**Hand-over note: three-finger gripper for rental robot arms**

The customer rents small six-axis arms to workshops and packing firms, by the week. Their users change parts daily, can't program a grip for each one, and knock the gripper against fixtures. The customer wants one three-finger gripper that stays on the arm: 200 a year.

**What it must do**
- Carry 1 kg.
- Pick up parts up to 80 mm across, round or flat-sided, and hold a 40 mm bar firmly enough to push on it.
- Change from round to flat-sided parts within 1 s, from the robot's program.
- Cope with irregular parts, and with parts lying 10 mm off centre, without touch sensors.
- Close on a part within 1.5 s, and report how far it has closed.
- Keep its hold when power fails, and let someone free the part by hand.

**Limits**
- Mass 1.8 kg.
- Height 310 mm above the adapter, and a 230 mm circle with the fingers open.
- Supply 24 V DC, 30 W. No compressed air. Control electronics can stand in the arm's cabinet.
- Dry indoor use, no washdown.

**Fits onto** the customer's adapter plate for an ISO 9409-1-50 wrist: 85 mm face, 31.5 mm spigot 2 mm high, five M5 threads at 60° steps on a 68 mm circle, and a 5 mm dowel standing 3 mm proud in the sixth place.

**Between rentals**
- 200,000 grips between overhauls.
- The depot changes worn gripping faces or a bent finger in 15 minutes with hand tools.

**Cost:** €2,000 works cost, without the cabinet electronics.

We can mill, turn, cut and bend sheet, cut gears, weld and print. Our regular suppliers cast, forge, extrude, mould plastics and rubber, wind springs, plate, and assemble boards.

# The design

**What the brief asks of the fingers**

At an assumed friction of 0.5, three tips at 14 N hold 3 × 14 × 0.5 = 21 N along the hand, against 9.8 N for 1 kg. I aim for 14 N at each tip. Knocks and sideways loads set the joints: 10 N across a tip, about 105 mm above its root, is about 1 N m.

**1. One motor closes all three fingers**

Three motors would let each finger find the part, but each needs its own screw, driver and force control. With motors of this size (410 g), two more would take a hand of about 1.7 kg to 2.5 kg, over the limit. So one motor lifts a carriage, and a rocking plate on it, the equaliser, pushes three rods. Each rod turns a crank on a 15 mm lever. At 300 N thrust a rod gets 100 N: 100 × 15 / 105 = 14 N at the tip of an upright finger.

**2. A screw that holds without power**

There is no air, and a ball screw would run back unless braked. A greased Tr8x1.5 screw has a lead angle of 3.8° against a friction angle of about 8.8° (friction 0.15), so it locks itself. A three-way tip pinch needs 550 N to hold 1 kg sideways with a margin of 2, and that takes 550 × 3.63 × tan 12.6° = 446 N mm. A 48 mm long NEMA 17 stepper with the screw as its shaft is rated at 590 N mm; a 40 mm one, at 400, would stall. The controller allows 550 N only with the fingers three ways and the carriage less than 11 mm up, where the tips would meet; otherwise it stops at 385 N. An 8 x 14 thrust bearing passes the force to the deck and spares the motor's bearings. The knurled wheel standing on it opens the hand by hand, 1.5 mm a turn.

The carriage slides 20 mm on two 8 mm posts in bronze bushes. The nut carries the equaliser's spherical bearing directly, so the grip force bypasses the aluminium carriage.

**3. Two fingers turn to face the third**

Round parts want fingers at 120°; flat sides want two against one. Exchangeable finger sets can't change in a second. Two fingers therefore swivel 60°, in opposite senses, driven by one servo through 1:1 gears of module 0.8 and 24 teeth, cut back to sectors under the fingers. The path to one finger has an extra idler, which reverses it.

The servo stands beside the screw. Below the motor, its 33 mm would take the 288 mm hand to 321 mm, over the limit.

A 10 N side load on a closed tip, 24 mm from its swivel axis, needs 0.24 N m, and on an open one, about 61 mm away, 0.61; the servo is rated at 0.8. At its 2 N m peak a tooth carries 2000 / 9.6 = 208 N, or about 240 MPa at the root of the 3.2 mm sector, so the gears are quenched and tempered steel. The turning bases are steel too: 10 N at about 120 mm above the bush's mouth puts 57 MPa in the 6 mm journal, and a yield of 600 MPa leaves a factor of ten for knocks.

**4. Keeping the pinch balanced after the turn**

With two fingers turned, their rods push 26.5 mm from the equaliser's centre line and the third at 41 mm. An even pinch then lacks 150 × (41 − 26.5) = 2,175 N mm. A lock on the plate would balance it, but would stop it adapting to off-centre parts. A strong sprung pin does both: 126 N at 17.8 mm gives 2,240 N mm, and it yields if the third finger touches first. At 385 N of thrust the pinch would lack 2,790 N mm and the plate would tilt, so the controller's limit must come down to 300 N for opposed pinches. Two light pins hold the plate level against the fingers' weight. The plate tilts 8° each way before its hub's cone lands on the carriage.

**5. Fingers that stay straight to pinch and curl to wrap**

Each finger has three phalanges. The crank's back link drives the middle joint at 0.74 of the crank's torque. Crossed outer links turn the tip with it, by 0.84 of its angle near straight. Together they press a straight finger onto its stop when the part touches more than about 92 mm above the root, which is most of the tip. Touched lower down, the finger curls and brings the tip round to the part. Torsion springs hold the middle joint straight until the first phalanx meets something.

Opposed fingers pass with their centres 25.1 mm apart. A finger is 23.1 mm over its outer links' screws, which leaves 2 mm. That is why these pins end in flat screws, with no clips.

Pins are 4 mm in stainless 420. The root's bush is 12.8 mm long, so the 1 N m side load gives 6 × 1000 / (4 × 12.8²) = 9 MPa at its ends. At 550 N thrust and full tilt the fixed finger's rod takes 550 / 3 + 210 × 17.8 / 61.5 = 244 N, which puts 244 / (2 × 4 × 3) = 10 MPa on its fork's polymer bushes. The tip joint then gets about 170 N, or 170 / (4 × 4) = 11 MPa; such bushes carry 35 MPa or more.

The fingers open 47°, with a stop at 48°. Their outermost corners then stand about 103 mm from the axis; at 60° they would pass the 115 mm allowed.

**6. An open frame the depot can repair**

Dry use needs no seals. A 6 mm flange, a 5 mm deck and a 7 mm gear plate, joined by posts, form the frame. The plates are aluminium, because steel weighs nearly three times as much. The motor housing is only a cover, held against the deck by a foam gasket. Gripping faces are rubber on screwed plates: one M3 for a fingertip, two M2 for a pad. With the clips and pins at root and fork removed, a finger lifts off with its cranks.

**Making 200 a year**

- Plates, blocks and phalanges: milled 6061; 7075 for the equaliser, fixed base, finger core and middle phalanx. Bores that must line up are finished in one set-up.
- Flat links, 30 a hand: laser-cut 6061 rather than milled, to keep within the €2,000. Their bores are reamed, and those without polymer bushes are hard anodised.
- Posts, pins, bushes and screw parts: turned. Pins come from bar bought already hardened.
- Gears: hobbed, with nickel plating.
- Housing: 64 mm lengths sawn from profile, with milled windows for the plugs.
- Pads and tips: NBR pressed onto primed aluminium plates. These justify moulds at 600 of each a year.
- Springs: wound outside. The strong one is of chrome-silicon valve-spring wire, shot-peened and set solid. It is oiled, because zinc plating could make it brittle.
- Bought: motor, servo, bearings, rod ends, polymer bushes, home switch, magnet, screws and clips.

**Wiring**

Both motors stand on the frame, so no wire crosses a moving joint. A board on the flange reads a magnet on the motor's rear shaft. An inductive switch finds the open end. Four different plugs enter through the housing's windows, and a clip on the flange takes the harness's pull. The servo's lead is laid into a slot in the deck with its plug already on.

**Assembly**

1. Fit deck post, gasket, board and housing to the flange.
2. Build the deck with motor, thrust bearing, wheel and guide posts; lower it on and screw it down. Fit the home switch.
3. Build equaliser and carriage together and run them down the posts.
4. Add the servo on its plate, with its coupling.
5. Close the gears between gear plate and palm; fit this to the posts and the servo's bracket.
6. Build each finger aside, set it on its base, add the cranks, then pin the fork.
7. Plug in the leads, home both drives, and adjust the rod ends until the tips meet.

**Check against the brief**

| Target | Verdict |
|---|---|
| 1 kg | To be tested. The margin is about 2 along the hand. Sideways in a three-way tip pinch 300 N of thrust would leave an estimated 1.1 to 1.7; the 550 N used there is 1.83 times as much, and raises this to between 2.0 and 3.1. Each tip then presses with 550 / 3 × 15 / 105 = 26 N, and the fixed finger's with up to 244 × 15 / 105 = 35 N when the plate is tilted, so wrap parts that can't bear this, or pinch them opposed |
| Parts to 80 mm | To be tested; the open tips' inner edges stand on a circle of about 150 mm |
| 40 mm bar | To be tested; a 32 mm bar takes the full stroke |
| Change in 1 s | To be tested; 60° at 90°/s is 0.67 s, plus starting and stopping |
| Irregular parts, 10 mm off centre | To be tested. The third finger can push a part with about 8 N before the plate yields, so a light part slides |
| Close in 1.5 s | To be tested; 10 mm at 20 mm/s and 1 mm at 2 mm/s take 1.0 s in a pinch. A wrap over the full 20 mm takes 19 / 20 + 1 / 2 = 1.45 s before starting and stopping, so its slow part must be made shorter than 1 mm |
| Report closing | Met for the carriage's travel, by encoder and home switch; single fingers are not measured |
| Hold without power, free by hand | To be tested. The screw locks itself and its wheel opens the hand, but the swivel has no brake: its unpowered gearbox must hold two fingers against side loads, or a brake be added |
| 1.8 kg | Estimated at about 1.7 kg, with 410 g for the grip motor and its screw; to be weighed |
| 310 mm high | Met: 288 mm at the highest point of the swing |
| 230 mm circle | Met: about 206 mm at the open stop |
| 24 V, 30 W | To be tested. At 550 N the grip motor takes 2 × 2² × 1.4 = 11 W in its windings and 4 W at the screw, 15 W in all; the servo's peak is 12 × 1.4 = 17 W. Together they would pass 30 W, so the controller runs them in turn and cuts the grip motor's current while the fingers swivel |
| Dry indoor use | Met; the open frame must not be washed down |
| Adapter | Met: 85 mm face, 31.5 mm recess 2.5 mm deep, five 5.5 mm holes on a 68 mm circle and a 5 mm dowel hole 3.5 mm deep; two of the five screws lie under the deck and need an angled key |
| 200,000 grips | To be tested. At full tilt the strong spring sees about 1,100 MPa. Of plain spring steel it is estimated to last only about 100,000 such strokes, and a larger one has no room between guide bush and lock nut. Chrome-silicon valve-spring wire bears such stress for longer, but before release the spring must be cycled through 200,000 full strokes; if it fails them, the target is missed: bush and nut must then make room for a larger one, or the customer be asked whether it may be changed between overhauls |
| 15-minute repair | To be tested |
| Knocks against fixtures | Not shown. The swivel journal has a factor of ten, but 41 N across an open tip already reaches the servo's stall torque of 2.5 N m. The shock its gearbox bears must be worked out, or a slipping clutch fitted |
| €2,000 | Not costed; parts and assembly must be priced before release. One grip motor, a stock motor-screw and laser-cut links serve it |

design.py (build123d, millimetres) builds the pieces and their assembly, and ends with product, the parts list, where each made piece names the folder of its shop programs. Its other words: bodies: what moves as one, the first standing still; joins: how the copies of a body hold; joints: a tree, each at 0 in the pose drawn; stops: copies that meet at the end of a range; loops: pins that close a linkage; couples: gears, screws, belts and cables; followers: pushed along until they touch; springs: their two ends; cables: drawn only; order: each copy with the way it comes from, and how far; show: about six seconds of the product at work; stands: false if it is held, hung or bolted down; mounted: what a wall, door or bench holds; part_of: the larger machine; yearly: how many are made in a year; spec: the ratings, loads, sizes and flows of such a product; drives: what moves each axis; tools: tool points with their payload. Part 1 of 4:

FILE: design.py
"""One screw closes all fingers through an equaliser; a servo swivels two of them."""

from functools import cache
from math import acos, atan2, cos, degrees, dist, hypot, pi, radians, sin, sqrt, tan

from build123d import *


def polar(radius, angle, centre=(0, 0)):
    return (centre[0] + radius * cos(radians(angle)), centre[1] + radius * sin(radians(angle)))


def heading(a, b):
    return degrees(atan2(b[1] - a[1], b[0] - a[0]))


def both(x, y):
    return [(x, y), (x, -y)]


# ---- Threads and fits
PITCH = {2: 0.4, 2.5: 0.45, 3: 0.5, 4: 0.7, 5: 0.8}
CLEAR = {2: 2.4, 2.5: 2.9, 3: 3.4, 4: 4.5, 5: 5.5}
SUNK_HEAD = 2.24  # ISO 10642, times the thread
LEAD_IN = 0.3
PLAY, CLOSE_PLAY = 0.05, 0.03  # of a running fit, and of one in the swivel's drive
PIN_PLAY = 0.06  # of a finger's pins: 0.035 is left in a hard anodised eye
END_PLAY, SHEET_PLAY = 0.3, 0.5  # over a stack of pieces, and over one with four unfaced, coated sheets in it
PRESS, LIGHT_PRESS = 0.03, 0.02
BOND = 0.02  # a thin bush is set in retaining compound, and so keeps its reamed bore
BEARING_PRESS, BEARING_SLIP = 0.005, 0.02  # M7 seats; seats that slip together with retaining compound

# ---- Frame. Its pieces are drawn with x along the servo arm
ARM_ANGLE = 150
FLANGE_D, FLANGE_T, FLANGE_BEVEL = 85, 6, 0.5
MOUNT_R, MOUNT_D = 34, 5.5
MOUNT_HOLES = [polar(MOUNT_R, angle - ARM_ANGLE) for angle in range(60, 360, 60)]
MOUNT_DOWEL, MOUNT_DOWEL_D, MOUNT_DOWEL_DEPTH = polar(MOUNT_R, -ARM_ANGLE), 5, 3.5
REGISTER_D, REGISTER_DEPTH = 31.5, 2.5  # takes the 31.5 spigot of an adapter plate for an ISO 9409-1-50 wrist
HARNESS_D, HARNESS_CLIP_ANGLE, HARNESS_SCREW_R, HARNESS_R = 8, -60, 34, 42  # a P-clip takes the pull of the harness
HARNESS_SCREW = polar(HARNESS_SCREW_R, HARNESS_CLIP_ANGLE)
POST_R, POST_D = 34, 10
POST_SEAT, POST_SPIGOT, POST_THREAD = 1.5, 1.2, 9
GUIDE_ANGLES = (120, 240)
GUIDE_POSTS, DECK_POST = [polar(POST_R, angle) for angle in GUIDE_ANGLES], (POST_R, 0)
GUIDE_D = 8
DECK_Z, DECK_T, DECK_END, DECK_END_W = 71, 5, 39, 40
DECK_EAR_R, DECK_EAR_W = 31.5, 12  # two notched ears centre the deck, and so the screw, on the guide posts
EAR_SCREW_SINK, EAR_THREAD = 0.7, 8.5  # a screw through each of those posts draws its ear tight against it
HOUSING_W, HOUSING_IN, HOUSING_CORNER = 46, 43, 4.5
GROOVE_AT, GROOVE_W, GROOVE_DEPTH = 10, 3, 0.4
GASKET_T, GASKET_SQUEEZED, GASKET_IN = 1.5, 1, 38  # the housing is only a cover, and a foam gasket keeps it up against the deck
HOUSING_Z = FLANGE_T + GASKET_SQUEEZED
HOUSING_L = DECK_Z - HOUSING_Z
# Each socket of the board looks out of a window that its plug fills: the wall's heading, the place along it, width and height
WINDOWS = {"harness": (-90, -2.2, 21.5, 10), "switch": (-90, 13.6, 7, 5), "servo": (0, -9.3, 11, 6), "motor": (0, 11, 13, 6)}
WINDOW_Z, WINDOW_R = 10, 1.5
OUTLET_SLOT_W, OUTLET_SLOT_Z = 9, 25  # the motor's lead outlet comes down this slot
LEAD_HOLE, LEAD_HOLE_D = (35.5, -9), 5  # the servo's lead passes the deck
LEAD_SLOT_W = 3.4  # it is laid into its grommet from the edge, plugs and all
STANDOFFS, STANDOFF_D, STANDOFF_THREAD = both(34, 16), 6, 7

# ---- Grip drive
MOTOR_W, MOTOR_L, MOTOR_CORNER, MOTOR_SQUARE, MOTOR_PILOT = 42.3, 48, 4, 31, 22  # NEMA 17
MOTOR_HOLES = [*both(MOTOR_SQUARE / 2, MOTOR_SQUARE / 2), *both(-MOTOR_SQUARE / 2, MOTOR_SQUARE / 2)]
MOTOR_PILOT_H, OUTLET_W, OUTLET_H, OUTLET_L = 2, 8, 5, 3
SCREW_D, SCREW_LEAD, SCREW_L, REAR_SHAFT_D, REAR_SHAFT_L = 8, 1.5, 53, 5, 5  # Tr8x1.5, greased
THRUST_OD, THRUST_W, THRUST_SINK, SCREW_HOLE_D = 14, 4, 1, 9  # an F8-14M bearing passes the screw's thrust to the deck
WHEEL_D, WHEEL_T = 18, 5.5  # the knurled collar that stands on it turns the screw by hand
MAGNET_D, MAGNET_T, HOLDER_D, HOLDER_SEAT, HOLDER_WEB = 6, 2.5, 9, 4, 2  # a cup centres the magnet and keeps it off the steel shaft
BOARD_W, BOARD_T, BOARD_CORNER, BOARD_LIFT = 42, 1.6, 3.5, 3
BOARD_Z = FLANGE_T + BOARD_LIFT
BOARD_BOSSES, BOARD_BOSS_D, BOARD_THREAD = [*both(-17.2, 15.8), (17.2, 0)], 8, 5.2  # they also centre the housing
STROKE = 20  # the tips meet at 11; a wrap round a bar of 32 takes all of it
STOP_D = 12  # the lead nut lands on a stop under the gear plate
CARRIAGE_Z, CARRIAGE_T, CARRIAGE_D, CARRIAGE_ARM_W = 106, 5, 40, 21
GUIDE_BOSS_D, GUIDE_BOSS_Z = 18, 95
GUIDE_BUSH_D, GUIDE_FLANGE_D, GUIDE_FLANGE_T = 13, 21, 1.5
NUT_D, NUT_SHOULDER_D, NUT_SHOULDER_L, NUT_THREAD_L, NUT_RELIEF_D, NUT_TOP = 12, 15, 6, 16, 8.5, 117.5
NUT_PITCH = 1  # of the lock nut
SWITCH_AT, SWITCH_D, SWITCH_L, SWITCH_GAP, SWITCH_PITCH, FLAG_D = (26, -9), 5, 30, 0.5, 0.5, 7  # the home switch reads a flag on the carriage

# ---- Equaliser
EQUALISER_Z, EQUALISER_T, EQUALISER_D, LOBE_W = 88, 6, 42, 20
HUB_D, HUB_MOUTH = 28, 20
HUB_STEP_FROM, HUB_STEP = 12, 2.5  # a step in the hub's rim clears the bias sleeve
TILT = 8  # the hub's conical top then lies against the carriage
PIVOT_Z = 99
SPHERE_OD, SPHERE_D, SPHERE_OUTER_W, SPHERE_INNER_W, SPHERE_PRESS = 22, 18, 7, 10, 0.015  # GE12 in an N7 seat
RETAINER_D, RETAINER_T, RETAINER_BORE, RETAINER_SCREW_R = 38, 3, 19.5, 16
ROD_Z, ROD_OFFSET = 102, 12  # the rod ends' centres: height, and distance from the swivel axis
ARM_D, ARM_TAIL, ARM_NOSE_D, ARM_NOSE_L, ARM_FLAT = 12, 7, 6, 1.2, 5
ARM_PIVOT_D = 7
ROD_RING_D, ROD_RING_W, ROD_BALL_D, ROD_BALL_W, ROD_L, ROD_THREAD = 14, 5.3, 9.5, 7, 30, 19  # M4 male rod end, ISO 12240-4 series K
# Three sprung pins keep the plate level against the fingers' weight until an object is met. Two are light, and jam nuts set their height
CENTRING_R, CENTRING_D, CENTRING_TOP, CENTRING_NUT_T = 18.5, 4, 124, 2
CENTRING_TRAVEL, CENTRING_HOLE_D, CENTRING_GUIDE_D, CENTRING_FACE_D, CENTRING_HEAD_T, CENTRING_LOBE_D = 3, 4.1, 5, 4, 1, 9
CENTRING_PINS = [polar(CENTRING_R, angle) for angle in (0, GUIDE_ANGLES[1])]
CENTRING_SPRING = dict(wire=0.9, outer=7, active_coils=5, free_length=14.5, fitted_length=CARRIAGE_Z - EQUALISER_Z - EQUALISER_T - CENTRING_HEAD_T)  # 20 N
# Opposed, the turning fingers have the shorter lever and would overpower the third. So the pin on their side is a strong one: it makes up
# the 2.2 N m that is missing at the rated thrust, and gives way over the whole tilt when the fixed finger meets the object first
BIAS_AT, BIAS_STEM_D, BIAS_CROWN_R, BIAS_COLLAR_T = polar(17.8, GUIDE_ANGLES[0]), 6, 20, 1
SLEEVE_D, SLEEVE_BORE, SLEEVE_TOP, SLEEVE_END_T, SLEEVE_FLANGE_D, SLEEVE_FLANGE_T, SLEEVE_SINK_D, SLEEVE_SINK = 11, 9.3, 127, 1, 12.8, 1, 13, 1.2
SLEEVE_SKIRT = 1.6  # the sleeve goes on below its flange, to give the spring its length
SLEEVE_Z = CARRIAGE_Z + SLEEVE_SINK - SLEEVE_FLANGE_T - SLEEVE_SKIRT
BIAS_SPRING = dict(wire=1.7, outer=9.1, active_coils=6.5, free_length=24.4, fitted_length=round(SLEEVE_TOP - SLEEVE_END_T - SLEEVE_Z - BIAS_COLLAR_T, 1))  # closed ends; 126 N, and 210 N at full tilt

# ---- Palm and swivel
FINGER_R, FINGER_ANGLES, SWIVEL = 29, (90, 210, 330), 60
FINGER_AXES = [polar(FINGER_R, angle - ARM_ANGLE) for angle in FINGER_ANGLES]
RETAINER_HOLES = [polar(RETAINER_SCREW_R, angle - ARM_ANGLE) for angle in FINGER_ANGLES]
GEAR_PLATE_Z, GEAR_PLATE_T, GEAR_LOBE_W, GEAR_LOBE_STEP, GEAR_LOBE_FROM = 151, 7, 14, 2, 27
GEAR_FLOOR = GEAR_PLATE_Z + GEAR_PLATE_T
PALM_Z, PALM_T, PALM_ARM_W, PALM_NECK, PALM_WAIST, PALM_LOBE_R = 164, 4, 21, 22, 19, 6.5
PALM_BACK = 15.5  # the edge between the lobes stands back for the fork and crank of the finger that turns in beside it
PALM_SCREWS, PALM_SPACER_D = [polar(21.5, angle) for angle in GUIDE_ANGLES], 9
MODULE, TEETH, PRESSURE_ANGLE, BACKLASH = 0.8, 24, 20, 0.025
GEAR_CENTRES, GEAR_OD, TOOTH_ANGLE = MODULE * TEETH, MODULE * (TEETH + 2), 360 / TEETH
GEAR_Z, GEAR_W = 159, 4
SECTOR_W, SECTOR_TEETH, GEAR_HUB_D, GEAR_HUB_L = 3.2, 11, 7.6, 0.5
SHIM_D, SHIM_T, SHIM_BORE, SHIM_KEY_D = 15, 1, 6.2, 2.3
KEY_R, DOWEL_D, DOWEL_BORE, DOWEL_SLIP_D = 5.5, 2, 1.2, 2.05  # the spring pin that keys a sector to its finger
JOURNAL_D, SMALL_OD, SMALL_W, SMALL_FLANGE_D, SMALL_FLANGE_T = 6, 12, 4, 13.6, 0.8  # MF126 bearing
SWIVEL_BUSH_D, SWIVEL_FLANGE_D, SWIVEL_FLANGE_T = 8, 10, 1  # each turning finger stands in a long bronze bush
TOP_BORE, TOP_OD, TOP_W, TOP_FLANGE_D, TOP_FLANGE_T = 8, 16, 5, 18, 1.1  # F688 bearing
BASE_D, BASE_Z, BASE_TOP, LUG_W, LUG_R = 17, 163.5, 168.5, 6, 4.5
BASE_BACK, BASE_BEVEL = 7.5, 0.5  # the fork's pin swings past the base's lower edge, and behind what lies under it
LUG_BLEND = 1.6  # the cutter's radius at the lug's foot
COLLAR_D, COLLAR_T = 10, 4
FIXED_DOWELS, FIXED_TAIL_W = [(-7.5, 0), (5.5, 0)], 6
BRACKET_X, BRACKET_T, BRACKET_W, BRACKET_SCREW_Y, BRACKET_SCREW_Z = 57, 7, 20, 6, (139, 154.5)
BRACKET_SCREW = (BRACKET_X + BRACKET_T / 2, 0)
FOOT_T, FOOT_W, FOOT_SHOULDER, FOOT_H, FOOT_SCREW_Y = 6.5, 32, 7, 15, 12
FOOT_SCREWS = both(BRACKET_X - FOOT_T / 2, FOOT_SCREW_Y)
SERVO_PLATE_Z, SERVO_PLATE_T, SERVO_PLATE_X, SERVO_PLATE_W, SERVO_PLATE_BORE = 127, 4, (27, 74.5), 38, 14
SERVO_NOTCH_X, SERVO_NOTCH_W, SERVO_NOTCH_MOUTH = 30.5, 24, 30  # the carriage's flag passes here
SERVO_X, SERVO_W, SERVO_H, SERVO_NOSE_X, SERVO_NOSE_W, SERVO_SEAM = (38, 73.5), 37, 33, 32, 20, 21
SERVO_CAP_X, SERVO_CAP_W, SERVO_CAP_H, SERVO_STEP = 82, 25, 12, 0.4
SERVO_LEAD = (42, -9)
SERVO_SOCKET_X, SERVO_SOCKET_W, SERVO_SOCKET_H, SERVO_SOCKET_DEPTH = 56.5, 9, 5, 5
SERVO_LARGE_HOLES, SERVO_SMALL_HOLES = both(60.5, 16), [*both(45.5, 13.5), (70.5, 13.5)]
SERVO_SHAFT_D, SERVO_SHAFT_L, SERVO_SHAFT_FLAT = 6, 12, 2.5
COUPLING_D, COUPLING_Z, COUPLING_L, COUPLING_SCREW_Z = 12, 132, 12, 3.5
DISC_T, TANG_W, TANG_L, TANG_GAP = 6, 3.5, 3, 0.2  # an Oldham disc takes up the offset between servo and pinion


def gear_train():
    """Centres of the pinion and the three idlers. The last two idlers mesh on the midline between the turning fingers."""
    left = polar(FINGER_R, FINGER_ANGLES[1])
    y = left[1] + sqrt(GEAR_CENTRES**2 - (left[0] + GEAR_CENTRES / 2) ** 2)
    second, third = [polar(hypot(x, y), degrees(atan2(y, x)) - ARM_ANGLE) for x in (-GEAR_CENTRES / 2, GEAR_CENTRES / 2)]
    first = (second[0] + sqrt(GEAR_CENTRES**2 - second[1] ** 2), 0)
    return (first[0] + GEAR_CENTRES, 0), [first, second, third]


PINION, IDLERS = gear_train()

# ---- Finger, drawn upright about its root: x outward, y along it, z across
ROOT_Z, OPEN = 173, 47
ROOT, FORK_PIN, CRANK_PIN = (0, 0), (15, 0), (25, 0)
KNUCKLE, BACK_PIN, TIP_JOINT = (0, 44.5), (18.5, 44), (9, 67)
OUTER_FOOT, OUTER_HEAD = (6, 49.5), (-2, 72)
CURL = 60  # the middle joint's travel
PIN_D, PIN_HEAD_D, PIN_HEAD_T, PIN_TAIL = 4, 7, 0.8, 1
CLIP_GROOVE_D, CLIP_D, CLIP_T = 3.2, 7, 0.6  # DIN 6799
PIN_CENTRE_D = 2  # the dimple in each head
END_SCREW, END_SCREW_L = 2.5, 4  # flat screws close the outer links' pins, so that opposed fingers pass each other
BUSH_D, BUSH_HEAD_D, IDLER_FLANGE_D = 6, 7, 8  # each bush goes home to its shoulder
CORE_W, CORE_DEPTH, SIDE_T = 13, 8, 2
CORE_END, CORE_LAND, CORE_SLOPE = 4.7, 2, 4  # the stop faces and the springs' seats
SIDE_SCREWS, PAD_SCREWS = (15, 26.5), (12, 30)
SIDE_HOLE_D = 2.6  # close on the screws, which locate the core and its stops
PAD_FROM, PAD_TO, PAD_T, PAD_SINK_D = 7.5, 38, 2.6, 4.8
PAD_PLATE_T, TIP_PLATE_T, RUBBER_RIM = 1.5, 3, 1  # the rubber is moulded onto plates, on which the screws bear
PAD_SCREW, PAD_THREAD = 2, 5.5  # countersunk flush with that plate, so that only rubber meets the object
RIB_H, RIB_W, RIB_PITCH, RIBS, PAD_CROWN = 0.8, 2, 3.5, 8, 1.2
MIDDLE_T, MIDDLE_EYE_R, HEEL_L = 4, 4.2, 3.6
NOTCH_W = 4.6  # the outer links' lower pin goes right through the finger, in a notch of the middle phalanx
ARM_WASHER_D, ARM_WASHER_BORE, ARM_WASHER_T = 9, 4.3, 0.8
PLASTIC_PRESS = 0.05  # spacers are pressed into the cranks, so that none lies loose
CRANK_W, CRANK_T = 9, 3
CRANK_SEAT_D, CRANK_SPIGOT_L, CRANK_BUSH_L, CRANK_FLANGE_D, CRANK_FLANGE_T = 5.5, 2.5, 3, 9.5, 0.75  # polymer bushes, as in the fork links and the middle phalanx
BACK_W, BACK_EYE_D, BACK_CORE_T, BACK_SCREW_PITCH = 6, 9, 4.2, 20
BACK_L = dist(CRANK_PIN, BACK_PIN)
BACK_SCREWS = [(BACK_L / 2 + way * BACK_SCREW_PITCH / 2, 0) for way in (-1, 1)]
OUTER_W, OUTER_EYE_D, OUTER_L = 5.5, 7.6, dist(OUTER_FOOT, OUTER_HEAD)
OUTER_RELIEF_AT, OUTER_RELIEF_D = (5.5, 5.5), 8  # the knuckle pin's head lies here when the finger is curled
FORK_W, FORK_T, FORK_L, FORK_END, FORK_IN = 10, 2.5, 39, 3.5, 14.3
FORK_RELIEF_AT, FORK_RELIEF_D = (8, -7.5), 8  # the crank pin's tail lies here when the finger is open; both edges have it, so a link fits either side
YOKE_TOP, YOKE_LEDGE_T, YOKE_LEDGE_L, YOKE_THREAD = 4, 1.2, 2, 7  # ledges and thread
YOKE_PAD_W, YOKE_PAD_H = 12, 2  # a finger that meets nothing ends its travel, at 22, with this pad on the gear plate
CRANK_SPACER_D = 9
SIDE_OUT = CORE_W / 2 + SIDE_T
CRANK_IN = SIDE_OUT + CRANK_FLANGE_T + 2 * PLAY
OUTER_IN = SIDE_OUT + SHEET_PLAY / 4  # the outer links lie against the side plates, so that opposed fingers pass each other by 2
BACK_OUT = BACK_CORE_T / 2 + SIDE_T
CRANK_SPACER_L = CRANK_IN - BACK_OUT - 2 * PLAY
BUSH_L, IDLER_BUSH_L = CORE_W - 4 * PLAY, PALM_Z - GEAR_FLOOR - 4 * PLAY

# ---- Distal phalanx, drawn about the tip joint; it leans inward on an upright finger
DISTAL_LEAN, DISTAL_W, DISTAL_R, DISTAL_TOP = 6, 2 * SIDE_OUT, 4.5, 16
DISTAL_PIN = polar(dist(TIP_JOINT, OUTER_HEAD), heading(TIP_JOINT, OUTER_HEAD) - DISTAL_LEAN)
EAR_W, EAR_X, EAR_Y = 23, -2, 9  # no wider than the end screws' heads
SLOT_W, SLOT_FLOORS, SLOT_END = 4.3, (2.6, 4.6), -5.5
TENON_X, TENON_Y, TENON_R, TENON_SCREW_Y, TENON_SCREW_Z = (-13.5, -4.5), 9.5, 2, 12.5, 4
TIP_BRACKET_W, TIP_SEAT_X, TIP_SEAT_Y, TIP_SHOULDER, TIP_NECK_X = 13, -22.5, (23.5, 39.5), (-15, 31.5), -17
TIP_W, TIP_FRONT_X, TIP_TOP, TIP_BACK_X, TIP_SCREW_Y, TIP_SINK_D = 17, (-30, -28), 48.5, (-16.5, -20.5), 28.5, 6.5
TIP_CROWN, TIP_BEVEL = 2, (5, 1.5)
TIP_PILOT_Y, TIP_PILOT_D = 35, 2.5  # a pin of the mould holds the tip's plate here

# ---- Pins: the length between head and clip or screw
LONG_GRIP = 2 * (CRANK_IN + CRANK_T) + END_PLAY
KNUCKLE_GRIP = 2 * SIDE_OUT + END_PLAY
BACK_GRIP = 2 * BACK_OUT + END_PLAY
FORK_GRIP = 2 * (FORK_IN + FORK_T) + END_PLAY
HEAD_GRIP = 2 * (SIDE_OUT + SIDE_T) + SHEET_PLAY

# ---- Torsion springs: wire, mean coil radius, pitch, whole turns, and the preload in degrees as drawn
ROOT_SPRING = dict(wire=0.6, radius=4.1, pitch=0.62, turns=4, preload=25)
MIDDLE_SPRING = dict(wire=0.8, radius=4.2, pitch=0.82, turns=4, preload=37)  # a left and a right one, their working legs beside the phalanx
SPRING_LEG, SPRING_LEG_ANGLE, SPRING_FOOT_X, SPRING_PIN_L = 8, 115, -5.3, 12
SLOPE_TOP, SLOPE_FOOT = (CORE_DEPTH / 2 - CORE_LAND, -CORE_END), (-CORE_DEPTH / 2, -CORE_END - CORE_SLOPE)  # from the knuckle
SLOPE_ANGLE = heading(SLOPE_FOOT, SLOPE_TOP)
SPRING_PIN = polar(SPRING_LEG - 1, SPRING_LEG_ANGLE, polar(MIDDLE_SPRING["radius"] + (MIDDLE_SPRING["wire"] + DOWEL_D) / 2, SPRING_LEG_ANGLE - 90, KNUCKLE))


def turn(point, angle):
    return polar(hypot(*point), heading((0, 0), point) + angle)


def on_slope(wire):
    """Where the tip of a spring's leg lies on the core's sloping end."""
    return polar(wire / 2, SLOPE_ANGLE + 90, polar(0.8, SLOPE_ANGLE, SLOPE_FOOT))


MIDDLE_SPRING["tips"] = (on_slope(MIDDLE_SPRING["wire"]), polar(SPRING_LEG, SPRING_LEG_ANGLE, polar(MIDDLE_SPRING["radius"], SPRING_LEG_ANGLE - 90)))
ROOT_SPRING["tips"] = ((SPRING_FOOT_X, BASE_TOP - ROOT_Z + ROOT_SPRING["wire"] / 2), turn((on_slope(ROOT_SPRING["wire"])[0], -on_slope(ROOT_SPRING["wire"])[1]), -OPEN))


def winding(spring):
    """A spring's first heading, the angle it is wound through, and the lengths of its legs."""
    (first, last), r = spring["tips"], spring["radius"]
    start = heading((0, 0), first) + degrees(acos(r / hypot(*first))) + 90
    end = heading((0, 0), last) - degrees(acos(r / hypot(*last))) + 90
    return start, (end - start) % 360 + 360 * spring["turns"], sqrt(hypot(*first) ** 2 - r * r), sqrt(hypot(*last) ** 2 - r * r)


def rise(spring):
    return winding(spring)[1] / 360 * spring["pitch"]


# ======================================================================== Sketches and features
def belt(*rounds):
    """The outline that runs anticlockwise round circles (x, y, r); r = 0 is a corner."""
    runs = []
    for (xa, ya, ra), (xb, yb, rb) in zip(rounds, rounds[1:] + rounds[:1]):
        out = heading((xa, ya), (xb, yb)) - degrees(acos((ra - rb) / hypot(xb - xa, yb - ya)))
        runs.append((polar(ra, out, (xa, ya)), polar(rb, out, (xb, yb)), out))
    with BuildSketch() as sketch:
        with BuildLine():
            for (x, y, r), before, after in zip(rounds, runs[-1:] + runs, runs):
                if r:
                    ThreePointArc(before[1], polar(r, before[2] + (after[2] - before[2]) % 360 / 2, (x, y)), after[0])
                Line(after[0], after[1])
        make_face()
    return sketch.sketch


def rounded(*corners):
    """A polygon whose corners (x, y, r) are rounded; (x, y) stays sharp."""
    with BuildSketch() as sketch:
        Polygon(*[c[:2] for c in corners], align=None)
        for corner in corners:
            if len(corner) == 3:
                fillet(sketch.vertices().sort_by_distance((*corner[:2], 0))[0], corner[2])
    return sketch.sketch


def star(centre_d, arms, blend, within=24):
    """A disc with round-ended arms (x, y, width), blended where they meet."""
    with BuildSketch() as sketch:
        Circle(centre_d / 2)
        for x, y, width in arms:
            with Locations(Location((x / 2, y / 2), heading((0, 0), (x, y)))):
                SlotCenterToCenter(hypot(x, y), width)
        fillet([v for v in sketch.vertices() if hypot(v.X, v.Y) < within], blend)
    return sketch.sketch


def dog_bone(length, width, eye_d):
    with BuildSketch() as sketch:
        Rectangle(length, width, align=(Align.MIN, Align.CENTER))
        with Locations((0, 0), (length, 0)):
            Circle(eye_d / 2)
        fillet([v for v in sketch.vertices() if abs(abs(v.Y) - width / 2) < 1e-6], 3)
    return sketch.sketch


def mirrored(side):
    """The corners of one side, and then those of the other, across the x axis."""
    return [*side, *[(x, -y, *r) for x, y, *r in side[::-1]]]


def octagon(width, corner):
    return [turn(p, angle) for angle in range(0, 360, 90) for p in ((width / 2, corner - width / 2), (width / 2, width / 2 - corner))]


def section(profile):
    """A turned piece's half section from its (radius, z) corners."""
    with BuildSketch(Plane.XZ) as sketch:
        Polygon(*profile, align=None)
    return sketch.sketch


def tube(d, bore, length, edge=0.2):
    return [(bore / 2, 0), (d / 2 - edge, 0), (d / 2, edge), (d / 2, length - edge), (d / 2 - edge, length), (bore / 2, length)]


def ring(d, bore, z0, z1):
    return [(bore / 2, z0), (d / 2, z0), (d / 2, z1), (bore / 2, z1)]


def flanged(d, bore, length, flange_d, flange_t, edge=LEAD_IN):
    """A bush from its nose to the back of its flange."""
    return [*tube(d, bore, length, edge)[:3], (d / 2, length), (flange_d / 2, length), *tube(flange_d, bore, length + flange_t)[3:]]


def gear_outline():
    """Involute teeth, the first on +x."""
    pitch_r, tip_r, root_r = GEAR_CENTRES / 2, GEAR_OD / 2, GEAR_CENTRES / 2 - 1.25 * MODULE
    base_r = pitch_r * cos(radians(PRESSURE_ANGLE))
    involute = lambda r: degrees(tan(acos(base_r / r)) - acos(base_r / r))
    half = lambda r: degrees((pi * MODULE / 2 - BACKLASH) / GEAR_CENTRES) + involute(pitch_r) - involute(r)
    radii = (base_r, pitch_r, tip_r)
    with BuildSketch() as sketch:
        with BuildLine():
            for k in range(TEETH):
                at = k * TOOTH_ANGLE
                for way in (-1, 1):
                    Line(polar(root_r, at + way * half(base_r)), polar(base_r, at + way * half(base_r)))
                    ThreePointArc(*[polar(r, at + way * half(r)) for r in radii])
                ThreePointArc(polar(tip_r, at - half(tip_r)), polar(tip_r, at), polar(tip_r, at + half(tip_r)))
                ThreePointArc(polar(root_r, at + half(base_r)), polar(root_r, at + TOOTH_ANGLE / 2), polar(root_r, at + TOOTH_ANGLE - half(base_r)))
        make_face()
    return sketch.sketch


def face_at(origin, outward):
    return Plane(origin, z_dir=outward)


def top(z):
    return Plane.XY.offset(z)


def spots(points, z, outward=(0, 0, 1)):
    return [face_at((*p, z), outward) for p in points]


DOWN = (0, 0, -1)
SUNK = (Align.CENTER, Align.CENTER, Align.MAX)
UPRIGHT = (Align.CENTER, Align.CENTER, Align.MIN)


def drill(faces, d, depth):
    with Locations(*faces):
        Cylinder(d / 2, depth, align=SUNK, mode=Mode.SUBTRACT)


def pilot_depth(size, depth):
    return depth + 2 * PITCH[size]


def tap(faces, size, depth):
    """A blind thread, with the tap drill's hole below it."""
    drill(faces, size, depth)
    drill(faces, size - PITCH[size], pilot_depth(size, depth))


def countersink(faces, size, depth, sunk=0):
    drill(faces, CLEAR[size], depth)
    with Locations(*faces):
        Cone(0, SUNK_HEAD * size / 2 + sunk, SUNK_HEAD * size / 2 + sunk, align=SUNK, mode=Mode.SUBTRACT)


def lead_in(faces, d):
    with Locations(*faces):
        Cone(d / 2 - LEAD_IN, d / 2 + LEAD_IN, 2 * LEAD_IN, align=SUNK, mode=Mode.SUBTRACT)


def pin_bore(points, d, low, high):
    """A reamed hole right through, with a lead-in at each mouth."""
    drill(spots(points, high), d, high - low)
    lead_in(spots(points, high) + spots(points, low, DOWN), d)


def turned(profile):
    with BuildPart() as part:
        revolve(section(profile), Axis.Z)
    return part.part


# ======================================================================== Frame
FLANGE_PROFILE = [(0, REGISTER_DEPTH), (REGISTER_D / 2, REGISTER_DEPTH), (REGISTER_D / 2, LEAD_IN), (REGISTER_D / 2 + LEAD_IN, 0), *tube(FLANGE_D, 0, FLANGE_T, FLANGE_BEVEL)[1:]]


@cache
def make_base_flange():
    with BuildPart() as part:
        revolve(section(FLANGE_PROFILE), Axis.Z)
        drill(spots(MOUNT_HOLES, FLANGE_T), MOUNT_D, FLANGE_T)
        drill(spots([MOUNT_DOWEL], 0, DOWN), MOUNT_DOWEL_D, MOUNT_DOWEL_DEPTH)
        drill(spots([*GUIDE_POSTS, DECK_POST], FLANGE_T), GUIDE_D, POST_SEAT)
        lead_in(spots([*GUIDE_POSTS, DECK_POST], FLANGE_T), GUIDE_D)
        countersink(spots([*GUIDE_POSTS, DECK_POST], 0, DOWN), 5, FLANGE_T)
        with Locations(*spots(BOARD_BOSSES, FLANGE_T)):
            Cylinder(BOARD_BOSS_D / 2, BOARD_LIFT, align=UPRIGHT)
        chamfer(part.edges().group_by(Axis.Z)[-1], LEAD_IN)
        tap(spots(BOARD_BOSSES, BOARD_Z), 3, BOARD_THREAD)
        drill(spots([HARNESS_SCREW], FLANGE_T), 3, FLANGE_T)
    return part.part


POST_Z = FLANGE_T - POST_SPIGOT
GUIDE_POST_L = GEAR_PLATE_Z + GEAR_LOBE_STEP + POST_SEAT - POST_Z
GUIDE_SHAFT_R, GUIDE_SHOULDER = (GUIDE_D - PLAY) / 2, GUIDE_BOSS_Z - POST_Z
POST_FOOT = [*tube(GUIDE_D - PLAY, 0, POST_SPIGOT, LEAD_IN)[:3], (GUIDE_SHAFT_R, POST_SPIGOT), (POST_D / 2, POST_SPIGOT)]
GUIDE_POST_PROFILE = [*POST_FOOT, (POST_D / 2, GUIDE_SHOULDER), (GUIDE_SHAFT_R, GUIDE_SHOULDER), *tube(GUIDE_D - PLAY, 0, GUIDE_POST_L, LEAD_IN)[3:]]
EAR_SCREW_FACE = face_at((POST_D / 2, 0, DECK_Z + DECK_T / 2 - POST_Z), (1, 0, 0))
DECK_POST_PROFILE = [*POST_FOOT, *tube(POST_D, 0, DECK_Z - POST_Z, LEAD_IN)[3:]]
STANDOFF_PROFILE = tube(STANDOFF_D, 0, SERVO_PLATE_Z - DECK_Z - DECK_T)


def pillar(profile, size, depth):
    """A turned bar that is tapped at both ends."""
    with BuildPart() as part:
        revolve(section(profile), Axis.Z)
        tap([face_at((0, 0, 0), DOWN), top(profile[-1][1])], size, depth)
    return part.part


@cache
def make_guide_post():
    with BuildPart() as part:
        add(pillar(GUIDE_POST_PROFILE, 5, POST_THREAD))
        countersink([EAR_SCREW_FACE], 3, POST_D, EAR_SCREW_SINK)
    return part.part


@cache
def make_deck_post():
    return pillar(DECK_POST_PROFILE, 5, POST_THREAD)


@cache
def make_standoff():
    return pillar(STANDOFF_PROFILE, 3, STANDOFF_THREAD)


def housing_outline():
    face, floor = HOUSING_W / 2, HOUSING_W / 2 - GROOVE_DEPTH
    grooves = [p for at in (-GROOVE_AT, GROOVE_AT) for p in ((face, at - GROOVE_W / 2), (floor, at - GROOVE_W / 2), (floor, at + GROOVE_W / 2), (face, at + GROOVE_W / 2))]
    return [turn(p, angle) for angle in range(0, 360, 90) for p in ((face, HOUSING_CORNER - face), *grooves, (face, face - HOUSING_CORNER))]


HOUSING_BORE = octagon(HOUSING_IN, MOTOR_CORNER)
WINDOW_FACES = {name: Plane((*turn((HOUSING_W / 2, along), angle), WINDOW_Z - HOUSING_Z + high / 2), (0, 0, 1), (*polar(1, angle), 0)) for name, (angle, along, _, high) in WINDOWS.items()}
HOUSING_WALL = (HOUSING_W - HOUSING_IN) / 2


@cache
def make_motor_housing():
    with BuildPart() as part:
        with BuildSketch():
            Polygon(*housing_outline(), align=None)
            Polygon(*HOUSING_BORE, align=None, mode=Mode.SUBTRACT)
        extrude(amount=HOUSING_L)
        for name, (*_, wide, high) in WINDOWS.items():
            with BuildSketch(WINDOW_FACES[name]):
                RectangleRounded(high, wide, WINDOW_R)
            extrude(amount=-HOUSING_WALL, mode=Mode.SUBTRACT)
        with BuildSketch(Plane.YZ.offset(HOUSING_W / 2)):
            SlotCenterPoint((0, HOUSING_L), (0, OUTLET_SLOT_Z - HOUSING_Z), OUTLET_SLOT_W)
        extrude(amount=-HOUSING_WALL, mode=Mode.SUBTRACT)
    return part.part


@cache
def make_housing_gasket():
    with BuildPart() as part:
        with BuildSketch():
            Polygon(*octagon(HOUSING_W, HOUSING_CORNER), align=None)
            Polygon(*octagon(GASKET_IN, MOTOR_CORNER), align=None, mode=Mode.SUBTRACT)
            with Locations(*BOARD_BOSSES):
                Circle(BOARD_BOSS_D / 2 + 0.2, mode=Mode.SUBTRACT)
        extrude(amount=GASKET_T)
    return part.part


def deck_outline():
    half, end = HOUSING_W / 2, DECK_END_W / 2
    rear, front = (turn((DECK_EAR_R, way * DECK_EAR_W / 2), GUIDE_ANGLES[0]) for way in (1, -1))
    foot = (front[0] - (front[1] - half) / tan(radians(GUIDE_ANGLES[0])), half, 3.5)
    with BuildSketch() as sketch:
        add(rounded(*mirrored([(DECK_END, end, 3), (half, half, 10), foot, front, rear, (-half, half - HOUSING_CORNER, 1)])))
        with Locations(*GUIDE_POSTS):
            Circle(POST_D / 2, mode=Mode.SUBTRACT)
    return sketch.sketch


PILOT_DEPTH, THRUST_SEAT_D = MOTOR_PILOT_H + 2 * PLAY, THRUST_OD + 0.5  # the race floats, and is centred by its balls
EAR_FACES = [face_at((*polar(POST_R - POST_D / 2 + 0.5, angle), DECK_T / 2), (*polar(1, angle), 0)) for angle in GUIDE_ANGLES]


@cache
def make_deck():
    with BuildPart() as part:
        extrude(deck_outline(), DECK_T)
        drill([top(DECK_T)], SCREW_HOLE_D, DECK_T)
        drill([top(DECK_T)], THRUST_SEAT_D, THRUST_SINK)
        lead_in([top(DECK_T)], THRUST_SEAT_D)
        drill(spots([(0, 0)], 0, DOWN), MOTOR_PILOT, PILOT_DEPTH)
        lead_in(spots([(0, 0)], 0, DOWN), MOTOR_PILOT)
        drill(spots(MOTOR_HOLES + STANDOFFS, DECK_T), CLEAR[3], DECK_T)
        drill(spots([DECK_POST], DECK_T), CLEAR[5], DECK_T)
        drill(spots([SWITCH_AT], DECK_T), SWITCH_D, DECK_T)
        tap(EAR_FACES, 3, EAR_THREAD)
        pin_bore([LEAD_HOLE], LEAD_HOLE_D, 0, DECK_T)
        with Locations(LEAD_HOLE):
            Box(DECK_END, LEAD_SLOT_W, DECK_T, align=(Align.MIN, Align.CENTER, Align.MIN), mode=Mode.SUBTRACT)
    return part.part


WHEEL_PROFILE = tube(WHEEL_D, SCREW_D, WHEEL_T, 0.5)
WHEEL_SCREW_FACE = face_at((WHEEL_D / 2, 0, WHEEL_T / 2), (1, 0, 0))


@cache
def make_thrust_wheel():
    with BuildPart() as part:
        revolve(section(WHEEL_PROFILE), Axis.Z)
        drill([WHEEL_SCREW_FACE], 3, WHEEL_D / 2)
    return part.part


HOLDER_L = MAGNET_T + HOLDER_WEB + HOLDER_SEAT
HOLDER_PROFILE = tube(HOLDER_D, 0, HOLDER_L)


@cache
def make_magnet_holder():
    with BuildPart() as part:
        revolve(section(HOLDER_PROFILE), Axis.Z)
        for face, d, depth in ((face_at((0, 0, 0), DOWN), MAGNET_D, MAGNET_T), (top(HOLDER_L), REAR_SHAFT_D, HOLDER_SEAT)):
            drill([face], d + PLAY, depth)
            lead_in([face], d + PLAY)
    return part.part


BOARD_HOLE_D, BOARD_PEG_D = 3.2, 1.7
BOARD_PEGS = [(WINDOWS["harness"][1] + x, 3.25 - BOARD_W / 2) for x in (-8.75, 8.75)]  # of a 16-pole Nano-Fit socket


@cache
def make_encoder_board():
    with BuildPart() as part:
        with BuildSketch():
            Polygon(*octagon(BOARD_W, BOARD_CORNER), align=None)
        extrude(amount=BOARD_T)
        drill(spots(BOARD_BOSSES, BOARD_T), BOARD_HOLE_D, BOARD_T)
        drill(spots(BOARD_PEGS, BOARD_T), BOARD_PEG_D, BOARD_T)
    return part.part


# ======================================================================== Carriage and equaliser
NUT_Z = PIVOT_Z - SPHERE_INNER_W / 2 - NUT_SHOULDER_L
NUT_L, NUT_LOCK_FROM = NUT_TOP - NUT_Z, CARRIAGE_Z + CARRIAGE_T - 1.5 - NUT_Z
NUT_PROFILE = [(SCREW_D / 2, 0), (NUT_SHOULDER_D / 2 - LEAD_IN, 0), (NUT_SHOULDER_D / 2, LEAD_IN), (NUT_SHOULDER_D / 2, NUT_SHOULDER_L), (NUT_D / 2, NUT_SHOULDER_L),
               (NUT_D / 2, NUT_L - 0.7), (NUT_D / 2 - 0.7, NUT_L), (NUT_RELIEF_D / 2, NUT_L), (NUT_RELIEF_D / 2, NUT_THREAD_L), (SCREW_D / 2, NUT_THREAD_L)]


@cache
def make_lead_nut():
    return turned(NUT_PROFILE)


STOP_L = GEAR_PLATE_Z - NUT_TOP - STROKE
STOP_PROFILE = tube(STOP_D, CLEAR[4], STOP_L)


@cache
def make_stroke_stop():
    return turned(STOP_PROFILE)


CARRIAGE_DROP, CARRIAGE_SEAT = CARRIAGE_Z - GUIDE_BOSS_Z, CARRIAGE_Z - PIVOT_Z - SPHERE_INNER_W / 2
CARRIAGE_SCREW_ANGLE, CARRIAGE_SCREW_SINK = 30, 7
CARRIAGE_SCREW_FACE = face_at((*polar(CARRIAGE_D / 2, CARRIAGE_SCREW_ANGLE), CARRIAGE_T / 2), (*polar(1, CARRIAGE_SCREW_ANGLE), 0))


def carriage_outline():
    with BuildSketch() as sketch:
        add(star(CARRIAGE_D, [(*p, CARRIAGE_ARM_W) for p in GUIDE_POSTS], 6.5))
        add(belt((0, 0, NUT_SHOULDER_D / 2), (*SWITCH_AT, FLAG_D / 2), (*CENTRING_PINS[0], CENTRING_LOBE_D / 2)))
        fillet([v for v in sketch.vertices() if abs(hypot(v.X, v.Y) - CARRIAGE_D / 2) < 1e-6 and v.X > CARRIAGE_D / 4], 4.2)
    return sketch.sketch


@cache
def make_carriage():
    with BuildPart() as part:
        extrude(carriage_outline(), CARRIAGE_T)
        for points, d in ((GUIDE_POSTS, GUIDE_BOSS_D), ([SWITCH_AT], FLAG_D)):
            with Locations(*points):
                Cylinder(d / 2, CARRIAGE_DROP, align=SUNK)
        Cylinder(NUT_SHOULDER_D / 2, CARRIAGE_SEAT, align=SUNK)
        drill(spots([BIAS_AT], 0, DOWN), SLEEVE_SINK_D, SLEEVE_SINK)
        drill(spots([BIAS_AT], CARRIAGE_T), SLEEVE_D, CARRIAGE_T)
        lead_in(spots([BIAS_AT], SLEEVE_SINK, DOWN), SLEEVE_D)
        drill(spots(GUIDE_POSTS, CARRIAGE_T), GUIDE_BUSH_D, CARRIAGE_T + CARRIAGE_DROP)
        drill([top(CARRIAGE_T)], NUT_D, CARRIAGE_T + CARRIAGE_SEAT)
        drill(spots(CENTRING_PINS, CARRIAGE_T), CENTRING_HOLE_D, CARRIAGE_T)
        lead_in(spots(GUIDE_POSTS, CARRIAGE_T), GUIDE_BUSH_D)
        lead_in(spots([(0, 0)], -CARRIAGE_SEAT, DOWN), NUT_D)
        drill([CARRIAGE_SCREW_FACE], CLEAR[2.5], CARRIAGE_SCREW_SINK)
        drill([CARRIAGE_SCREW_FACE], 2.5, CARRIAGE_D / 2)
    return part.part


GUIDE_BUSH_L = CARRIAGE_T + CARRIAGE_DROP
GUIDE_BUSH_PROFILE = [*tube(GUIDE_BUSH_D + PRESS, GUIDE_D, GUIDE_BUSH_L, 0.5)[:3], ((GUIDE_BUSH_D + PRESS) / 2, GUIDE_BUSH_L), (GUIDE_FLANGE_D / 2, GUIDE_BUSH_L),
                      *tube(GUIDE_FLANGE_D, GUIDE_D, GUIDE_BUSH_L + GUIDE_FLANGE_T, LEAD_IN)[3:]]


@cache
def make_guide_bush():
    return turned(GUIDE_BUSH_PROFILE)


SPHERE_SEAT = PIVOT_Z + SPHERE_OUTER_W / 2 - EQUALISER_Z
HUB_TOP = [(r, PIVOT_Z - EQUALISER_Z + (CARRIAGE_Z - PIVOT_Z) / cos(radians(TILT)) - r * tan(radians(TILT))) for r in (HUB_D / 2, HUB_MOUTH / 2)]
HUB_H = HUB_TOP[1][1]


@cache
def make_equaliser():
    with BuildPart() as part:
        extrude(star(EQUALISER_D, [(*p, LOBE_W) for p in FINGER_AXES], 6.5), EQUALISER_T)
        revolve(section([(0, 0), (HUB_D / 2, 0), *HUB_TOP, (0, HUB_H)]), Axis.Z)
        with Locations(Location((*polar(HUB_STEP_FROM, GUIDE_ANGLES[0]), HUB_H), GUIDE_ANGLES[0])):
            Box(HUB_D, HUB_D, HUB_STEP, align=(Align.MIN, Align.CENTER, Align.MAX), mode=Mode.SUBTRACT)
        drill(spots([(0, 0)], 0, DOWN), SPHERE_OD - SPHERE_PRESS, SPHERE_SEAT)
        lead_in(spots([(0, 0)], 0, DOWN), SPHERE_OD)
        drill([top(HUB_H)], HUB_MOUTH, HUB_H)
        drill(spots(FINGER_AXES[1:], EQUALISER_T), ARM_PIVOT_D, EQUALISER_T)
        drill(spots(FINGER_AXES[:1], EQUALISER_T), CLEAR[4], EQUALISER_T)  # the fixed finger's arm is clamped, and keeps the plate from spinning
        drill(spots(RETAINER_HOLES, EQUALISER_T), 3, EQUALISER_T)
    return part.part


RETAINER_L, RETAINER_SPIGOT_R = RETAINER_T + SPHERE_SEAT - SPHERE_OUTER_W - 2 * PLAY, SPHERE_OD / 2 - PLAY
RETAINER_PROFILE = [*tube(RETAINER_D, RETAINER_BORE, RETAINER_T, LEAD_IN)[:3], (RETAINER_D / 2, RETAINER_T), (RETAINER_SPIGOT_R, RETAINER_T), *tube(2 * RETAINER_SPIGOT_R, RETAINER_BORE, RETAINER_L, LEAD_IN)[3:]]


@cache
def make_bearing_retainer():
    with BuildPart() as part:
        revolve(section(RETAINER_PROFILE), Axis.Z)
        drill(spots(RETAINER_HOLES, RETAINER_T), CLEAR[3], RETAINER_T)
    return part.part


ARM_PIVOT_L, ARM_PIVOT_HEAD = EQUALISER_T + 2 * PLAY, ROD_Z - ARM_FLAT - EQUALISER_Z - EQUALISER_T
ARM_PIVOT_PROFILE = [*tube(ARM_PIVOT_D - PLAY, CLEAR[4], ARM_PIVOT_L, LEAD_IN)[:3], ((ARM_PIVOT_D - PLAY) / 2, ARM_PIVOT_L), (ARM_D / 2, ARM_PIVOT_L), *tube(ARM_D, CLEAR[4], ARM_PIVOT_L + ARM_PIVOT_HEAD, LEAD_IN)[3:]]
ARM_SEAT_PROFILE = tube(ARM_D, CLEAR[4], ARM_PIVOT_HEAD)


@cache
def make_arm_pivot():
    return turned(ARM_PIVOT_PROFILE)


@cache
def make_arm_seat():
    return turned(ARM_SEAT_PROFILE)


def clip_end(grip, play=PLAY):
    """A pin's shank along -z from its shoulder, with the groove for an E-clip."""
    r, groove, end = (PIN_D - play) / 2, grip + CLIP_T + PLAY, grip + CLIP_T + PLAY + PIN_TAIL
    return [(0, -end), (r - LEAD_IN, -end), (r, LEAD_IN - end), (r, -groove), (CLIP_GROOVE_D / 2, -groove), (CLIP_GROOVE_D / 2, -grip), (r, -grip), (r, 0)]


ARM_SHOULDER, ARM_GRIP = ROD_OFFSET - ROD_BALL_W / 2, ROD_BALL_W + 2 * PLAY
ARM_PROFILE = [*clip_end(ARM_GRIP), (ARM_NOSE_D / 2, 0), (ARM_D / 2, ARM_NOSE_L), *tube(ARM_D, 0, ARM_SHOULDER + ARM_TAIL, 1.5)[3:]]


@cache
def make_swivel_arm():
    """The journal points along -z; the flat looks along -y."""
    with BuildPart() as part:
        revolve(section(ARM_PROFILE), Axis.Z)
        split(bisect_by=face_at((0, -ARM_FLAT, 0), (0, 1, 0)))
        drill([face_at((0, -ARM_FLAT, ARM_SHOULDER), (0, -1, 0))], 4, ARM_D)
    return part.part


CENTRING_Z = CARRIAGE_Z - CENTRING_TRAVEL
CENTRING_SHANK, CENTRING_SEAT = CENTRING_TOP - CENTRING_Z, CENTRING_SPRING["fitted_length"] - CENTRING_TRAVEL
CENTRING_THREAD = CENTRING_TOP - CARRIAGE_Z - CARRIAGE_T + 1
CENTRING_L = CENTRING_SEAT + CENTRING_HEAD_T
CENTRING_PROFILE = [(0, -CENTRING_SHANK), (CENTRING_D / 2 - 0.5, -CENTRING_SHANK), (CENTRING_D / 2, 0.5 - CENTRING_SHANK), (CENTRING_D / 2, 0), (CENTRING_GUIDE_D / 2, 0),
                    (CENTRING_GUIDE_D / 2, CENTRING_SEAT), (PIN_HEAD_D / 2, CENTRING_SEAT), (PIN_HEAD_D / 2, CENTRING_L - LEAD_IN), (CENTRING_FACE_D / 2, CENTRING_L), (0, CENTRING_L)]

@cache
def make_centring_pin():
    return turned(CENTRING_PROFILE)


def coil_spring(spring):
    return turned(ring(spring["outer"], spring["outer"] - 2 * spring["wire"], 0, spring["fitted_length"]))


@cache
def make_centring_spring():
    return coil_spring(CENTRING_SPRING)


SLEEVE_L, SLEEVE_R = SLEEVE_TOP - SLEEVE_Z, (SLEEVE_D - PLAY) / 2
SLEEVE_DEPTH = SLEEVE_L - SLEEVE_END_T
SLEEVE_FLANGE = [*tube(SLEEVE_FLANGE_D, 2 * SLEEVE_R, SLEEVE_FLANGE_T)[:3], (SLEEVE_FLANGE_D / 2, SLEEVE_FLANGE_T), (SLEEVE_R, SLEEVE_FLANGE_T)]
SLEEVE_PROFILE = [*tube(2 * SLEEVE_R, PIN_D, SLEEVE_SKIRT)[:3], *[(r, SLEEVE_SKIRT + z) for r, z in SLEEVE_FLANGE], *tube(2 * SLEEVE_R, PIN_D, SLEEVE_L, 0.5)[3:]]


@cache
def make_bias_sleeve():
    with BuildPart() as part:
        revolve(section(SLEEVE_PROFILE), Axis.Z)
        drill(spots([(0, 0)], 0, DOWN), SLEEVE_BORE, SLEEVE_DEPTH)
        lead_in(spots([(0, 0)], 0, DOWN), SLEEVE_BORE)
    return part.part


BIAS_Z = SLEEVE_TOP - SLEEVE_END_T - CENTRING_TRAVEL
BIAS_GRIP, BIAS_SEAT, BIAS_L = SLEEVE_TOP - BIAS_Z - PLAY, BIAS_SPRING["fitted_length"] - CENTRING_TRAVEL, BIAS_Z - EQUALISER_Z - EQUALISER_T
BIAS_COLLAR_R, BIAS_CROWN_H = SLEEVE_BORE / 2 - PLAY, BIAS_CROWN_R - sqrt(BIAS_CROWN_R**2 - BIAS_STEM_D**2 / 4)
BIAS_PROFILE = [*clip_end(BIAS_GRIP, PIN_PLAY), (CENTRING_GUIDE_D / 2, 0), (CENTRING_GUIDE_D / 2, BIAS_SEAT), (BIAS_COLLAR_R, BIAS_SEAT), (BIAS_COLLAR_R, BIAS_SEAT + BIAS_COLLAR_T),
                (BIAS_STEM_D / 2, BIAS_SEAT + BIAS_COLLAR_T), (BIAS_STEM_D / 2, BIAS_L - BIAS_CROWN_H), (0, BIAS_L)]


@cache
def make_bias_pin():
    """Its crown bears on the equaliser at any tilt."""
    with BuildPart() as part:
        with BuildSketch(Plane.XZ):
            with BuildLine():
                Polyline(BIAS_PROFILE[-1], *BIAS_PROFILE[:-1])
                RadiusArc(*BIAS_PROFILE[-2:], -BIAS_CROWN_R)
            make_face()
        revolve(axis=Axis.Z)
    return part.part


@cache
def make_bias_spring():
    return coil_spring(BIAS_SPRING)


# ======================================================================== Palm and swivel train
FIXED_BASE_DOWELS = [polar(FINGER_R + x, FINGER_ANGLES[0] - ARM_ANGLE) for x, _ in FIXED_DOWELS]
GEAR_END_THREAD = 6.2
GEAR_END_FACES = [face_at((BRACKET_X, y, BRACKET_SCREW_Z[1] - GEAR_PLATE_Z), (1, 0, 0)) for y in (-BRACKET_SCREW_Y, BRACKET_SCREW_Y)]


@cache
def make_gear_plate():
    with BuildPart() as part:
        with BuildSketch():
            add(star(PALM_ARM_W + 4, [*[(*p, GEAR_LOBE_W) for p in GUIDE_POSTS], *[(*p, BASE_D) for p in FINGER_AXES], (BRACKET_X, 0, PALM_ARM_W)], 4.2))
            split(bisect_by=Plane.YZ.offset(BRACKET_X), keep=Keep.BOTTOM)
        extrude(amount=GEAR_PLATE_T)
        with Locations(*[Location(polar(GEAR_LOBE_FROM, angle), angle) for angle in GUIDE_ANGLES]):
            Box(2 * GEAR_LOBE_W, GEAR_LOBE_W + 2, GEAR_LOBE_STEP, align=(Align.MIN, Align.CENTER, Align.MIN), mode=Mode.SUBTRACT)
        drill(spots(GUIDE_POSTS, GEAR_LOBE_STEP, DOWN), GUIDE_D, POST_SEAT)
        for points, d in ((GUIDE_POSTS, CLEAR[5]), ([PINION], SMALL_OD - BEARING_PRESS), (FINGER_AXES[1:], SWIVEL_BUSH_D), (IDLERS, PIN_D), ([*PALM_SCREWS, (0, 0)], 4), (FINGER_AXES[:1], CLEAR[4]), (FIXED_BASE_DOWELS, DOWEL_D)):
            drill(spots(points, GEAR_PLATE_T), d, GEAR_PLATE_T)
        lead_in(spots([PINION], GEAR_PLATE_T), SMALL_OD)
        lead_in(spots(FINGER_AXES[1:], 0, DOWN), SWIVEL_BUSH_D)
        lead_in(spots(IDLERS, 0, DOWN), PIN_D)
        lead_in(spots(GUIDE_POSTS, GEAR_LOBE_STEP, DOWN), GUIDE_D)
        tap(GEAR_END_FACES, 4, GEAR_END_THREAD)
    return part.part


@cache
def make_palm():
    half, end, (x, y) = PALM_ARM_W / 2, BRACKET_X + BRACKET_T, PALM_SCREWS[0]
    front, back = [polar(PALM_LOBE_R, GUIDE_ANGLES[0] + way * 90, (x, y)) for way in (-1, 1)]
    slope = tan(radians(GUIDE_ANGLES[0]))
    front_waist, back_waist = (front[0] + (PALM_WAIST - front[1]) / slope, PALM_WAIST), (-PALM_BACK, back[1] - (PALM_BACK + back[0]) * slope)
    side = [(end, half, 2), (PALM_NECK, half, 10), (*front_waist, 4), front, back, (*back_waist, 4)]
    with BuildPart() as part:
        with BuildSketch() as plan:
            add(rounded(*mirrored(side)))
            with Locations(*PALM_SCREWS):
                Circle(PALM_LOBE_R)
            with Locations(BRACKET_SCREW):
                Circle(PALM_LOBE_R - 0.8)
            fillet([v for v in plan.vertices() if abs(v.X - end) < 1e-6 and abs(v.Y) < half / 2], 3.5)
        extrude(amount=PALM_T)
        drill(spots([PINION], PALM_T), TOP_OD + BEARING_SLIP, PALM_T)
        lead_in(spots([PINION], PALM_T), TOP_OD)
        drill(spots(IDLERS, PALM_T), PIN_D, PALM_T)
        lead_in(spots(IDLERS, 0, DOWN), PIN_D)
        countersink(spots([*PALM_SCREWS, BRACKET_SCREW], PALM_T), 4, PALM_T)
    return part.part


PALM_SPACER_PROFILE = tube(PALM_SPACER_D, CLEAR[4], PALM_Z - GEAR_FLOOR)


@cache
def make_palm_spacer():
    return turned(PALM_SPACER_PROFILE)


LUG_CENTRE = ROOT_Z - BASE_Z
OPEN_STOP = OPEN + 1  # the first phalanx lands on the lug just past the open pose


def lug():
    """The lug that carries a finger's root, over a base whose underside is z = 0. Its back is the open stop."""
    floor = BASE_TOP - BASE_Z
    land_from = polar(CORE_END, 90 - OPEN_STOP, (0, LUG_CENTRE))
    land_to = polar(CORE_DEPTH / 2 + 0.1, -OPEN_STOP, land_from)
    with BuildSketch(Plane.XZ) as sketch:
        add(belt((-LUG_R, floor, 0), (land_to[0], floor, 0), (*land_to, 0), (*land_from, 0), (0, LUG_CENTRE, LUG_R)))
        with Locations((0, floor)):
            Rectangle(2 * (land_to[0] + LUG_BLEND + PLAY), 1, align=(Align.CENTER, Align.MAX))
        fillet([sketch.vertices().sort_by_distance((x, floor, 0))[0] for x in (-LUG_R, land_to[0])], LUG_BLEND)
    return sketch.sketch


SECTOR_PHASE = -TOOTH_ANGLE / 4  # lets one sector serve both turning fingers
KEY_AT, KEY_L = polar(KEY_R, SECTOR_PHASE), 8
JOURNAL_R, JOURNAL_L, JOURNAL_THREAD = (JOURNAL_D - CLOSE_PLAY) / 2, BASE_Z - GEAR_PLATE_Z + SWIVEL_FLANGE_T + PLAY, 7
BASE_PROFILE = [(0, -JOURNAL_L), (JOURNAL_R - LEAD_IN, -JOURNAL_L), (JOURNAL_R, LEAD_IN - JOURNAL_L), (JOURNAL_R, 0),
                (BASE_D / 2 - BASE_BEVEL, 0), (BASE_D / 2, BASE_BEVEL), (BASE_D / 2, BASE_TOP - BASE_Z), (0, BASE_TOP - BASE_Z)]
LUG_BORE = face_at((0, LUG_W / 2, LUG_CENTRE), (0, 1, 0))


@cache
def make_finger_base():
    with BuildPart() as part:
        revolve(section(BASE_PROFILE), Axis.Z)
        extrude(lug(), LUG_W / 2, both=True)
        drill([LUG_BORE], BUSH_D, LUG_W)
        lead_in([LUG_BORE], BUSH_D)
        drill(spots([KEY_AT], 0, DOWN), DOWEL_D, BASE_TOP - BASE_Z)
        tap([face_at((0, 0, -JOURNAL_L), DOWN)], 3, JOURNAL_THREAD)
    return part.part


FIXED_DROP, FIXED_THREAD, FIXED_DOWEL_DEPTH = BASE_Z - GEAR_FLOOR, 6.5, 6
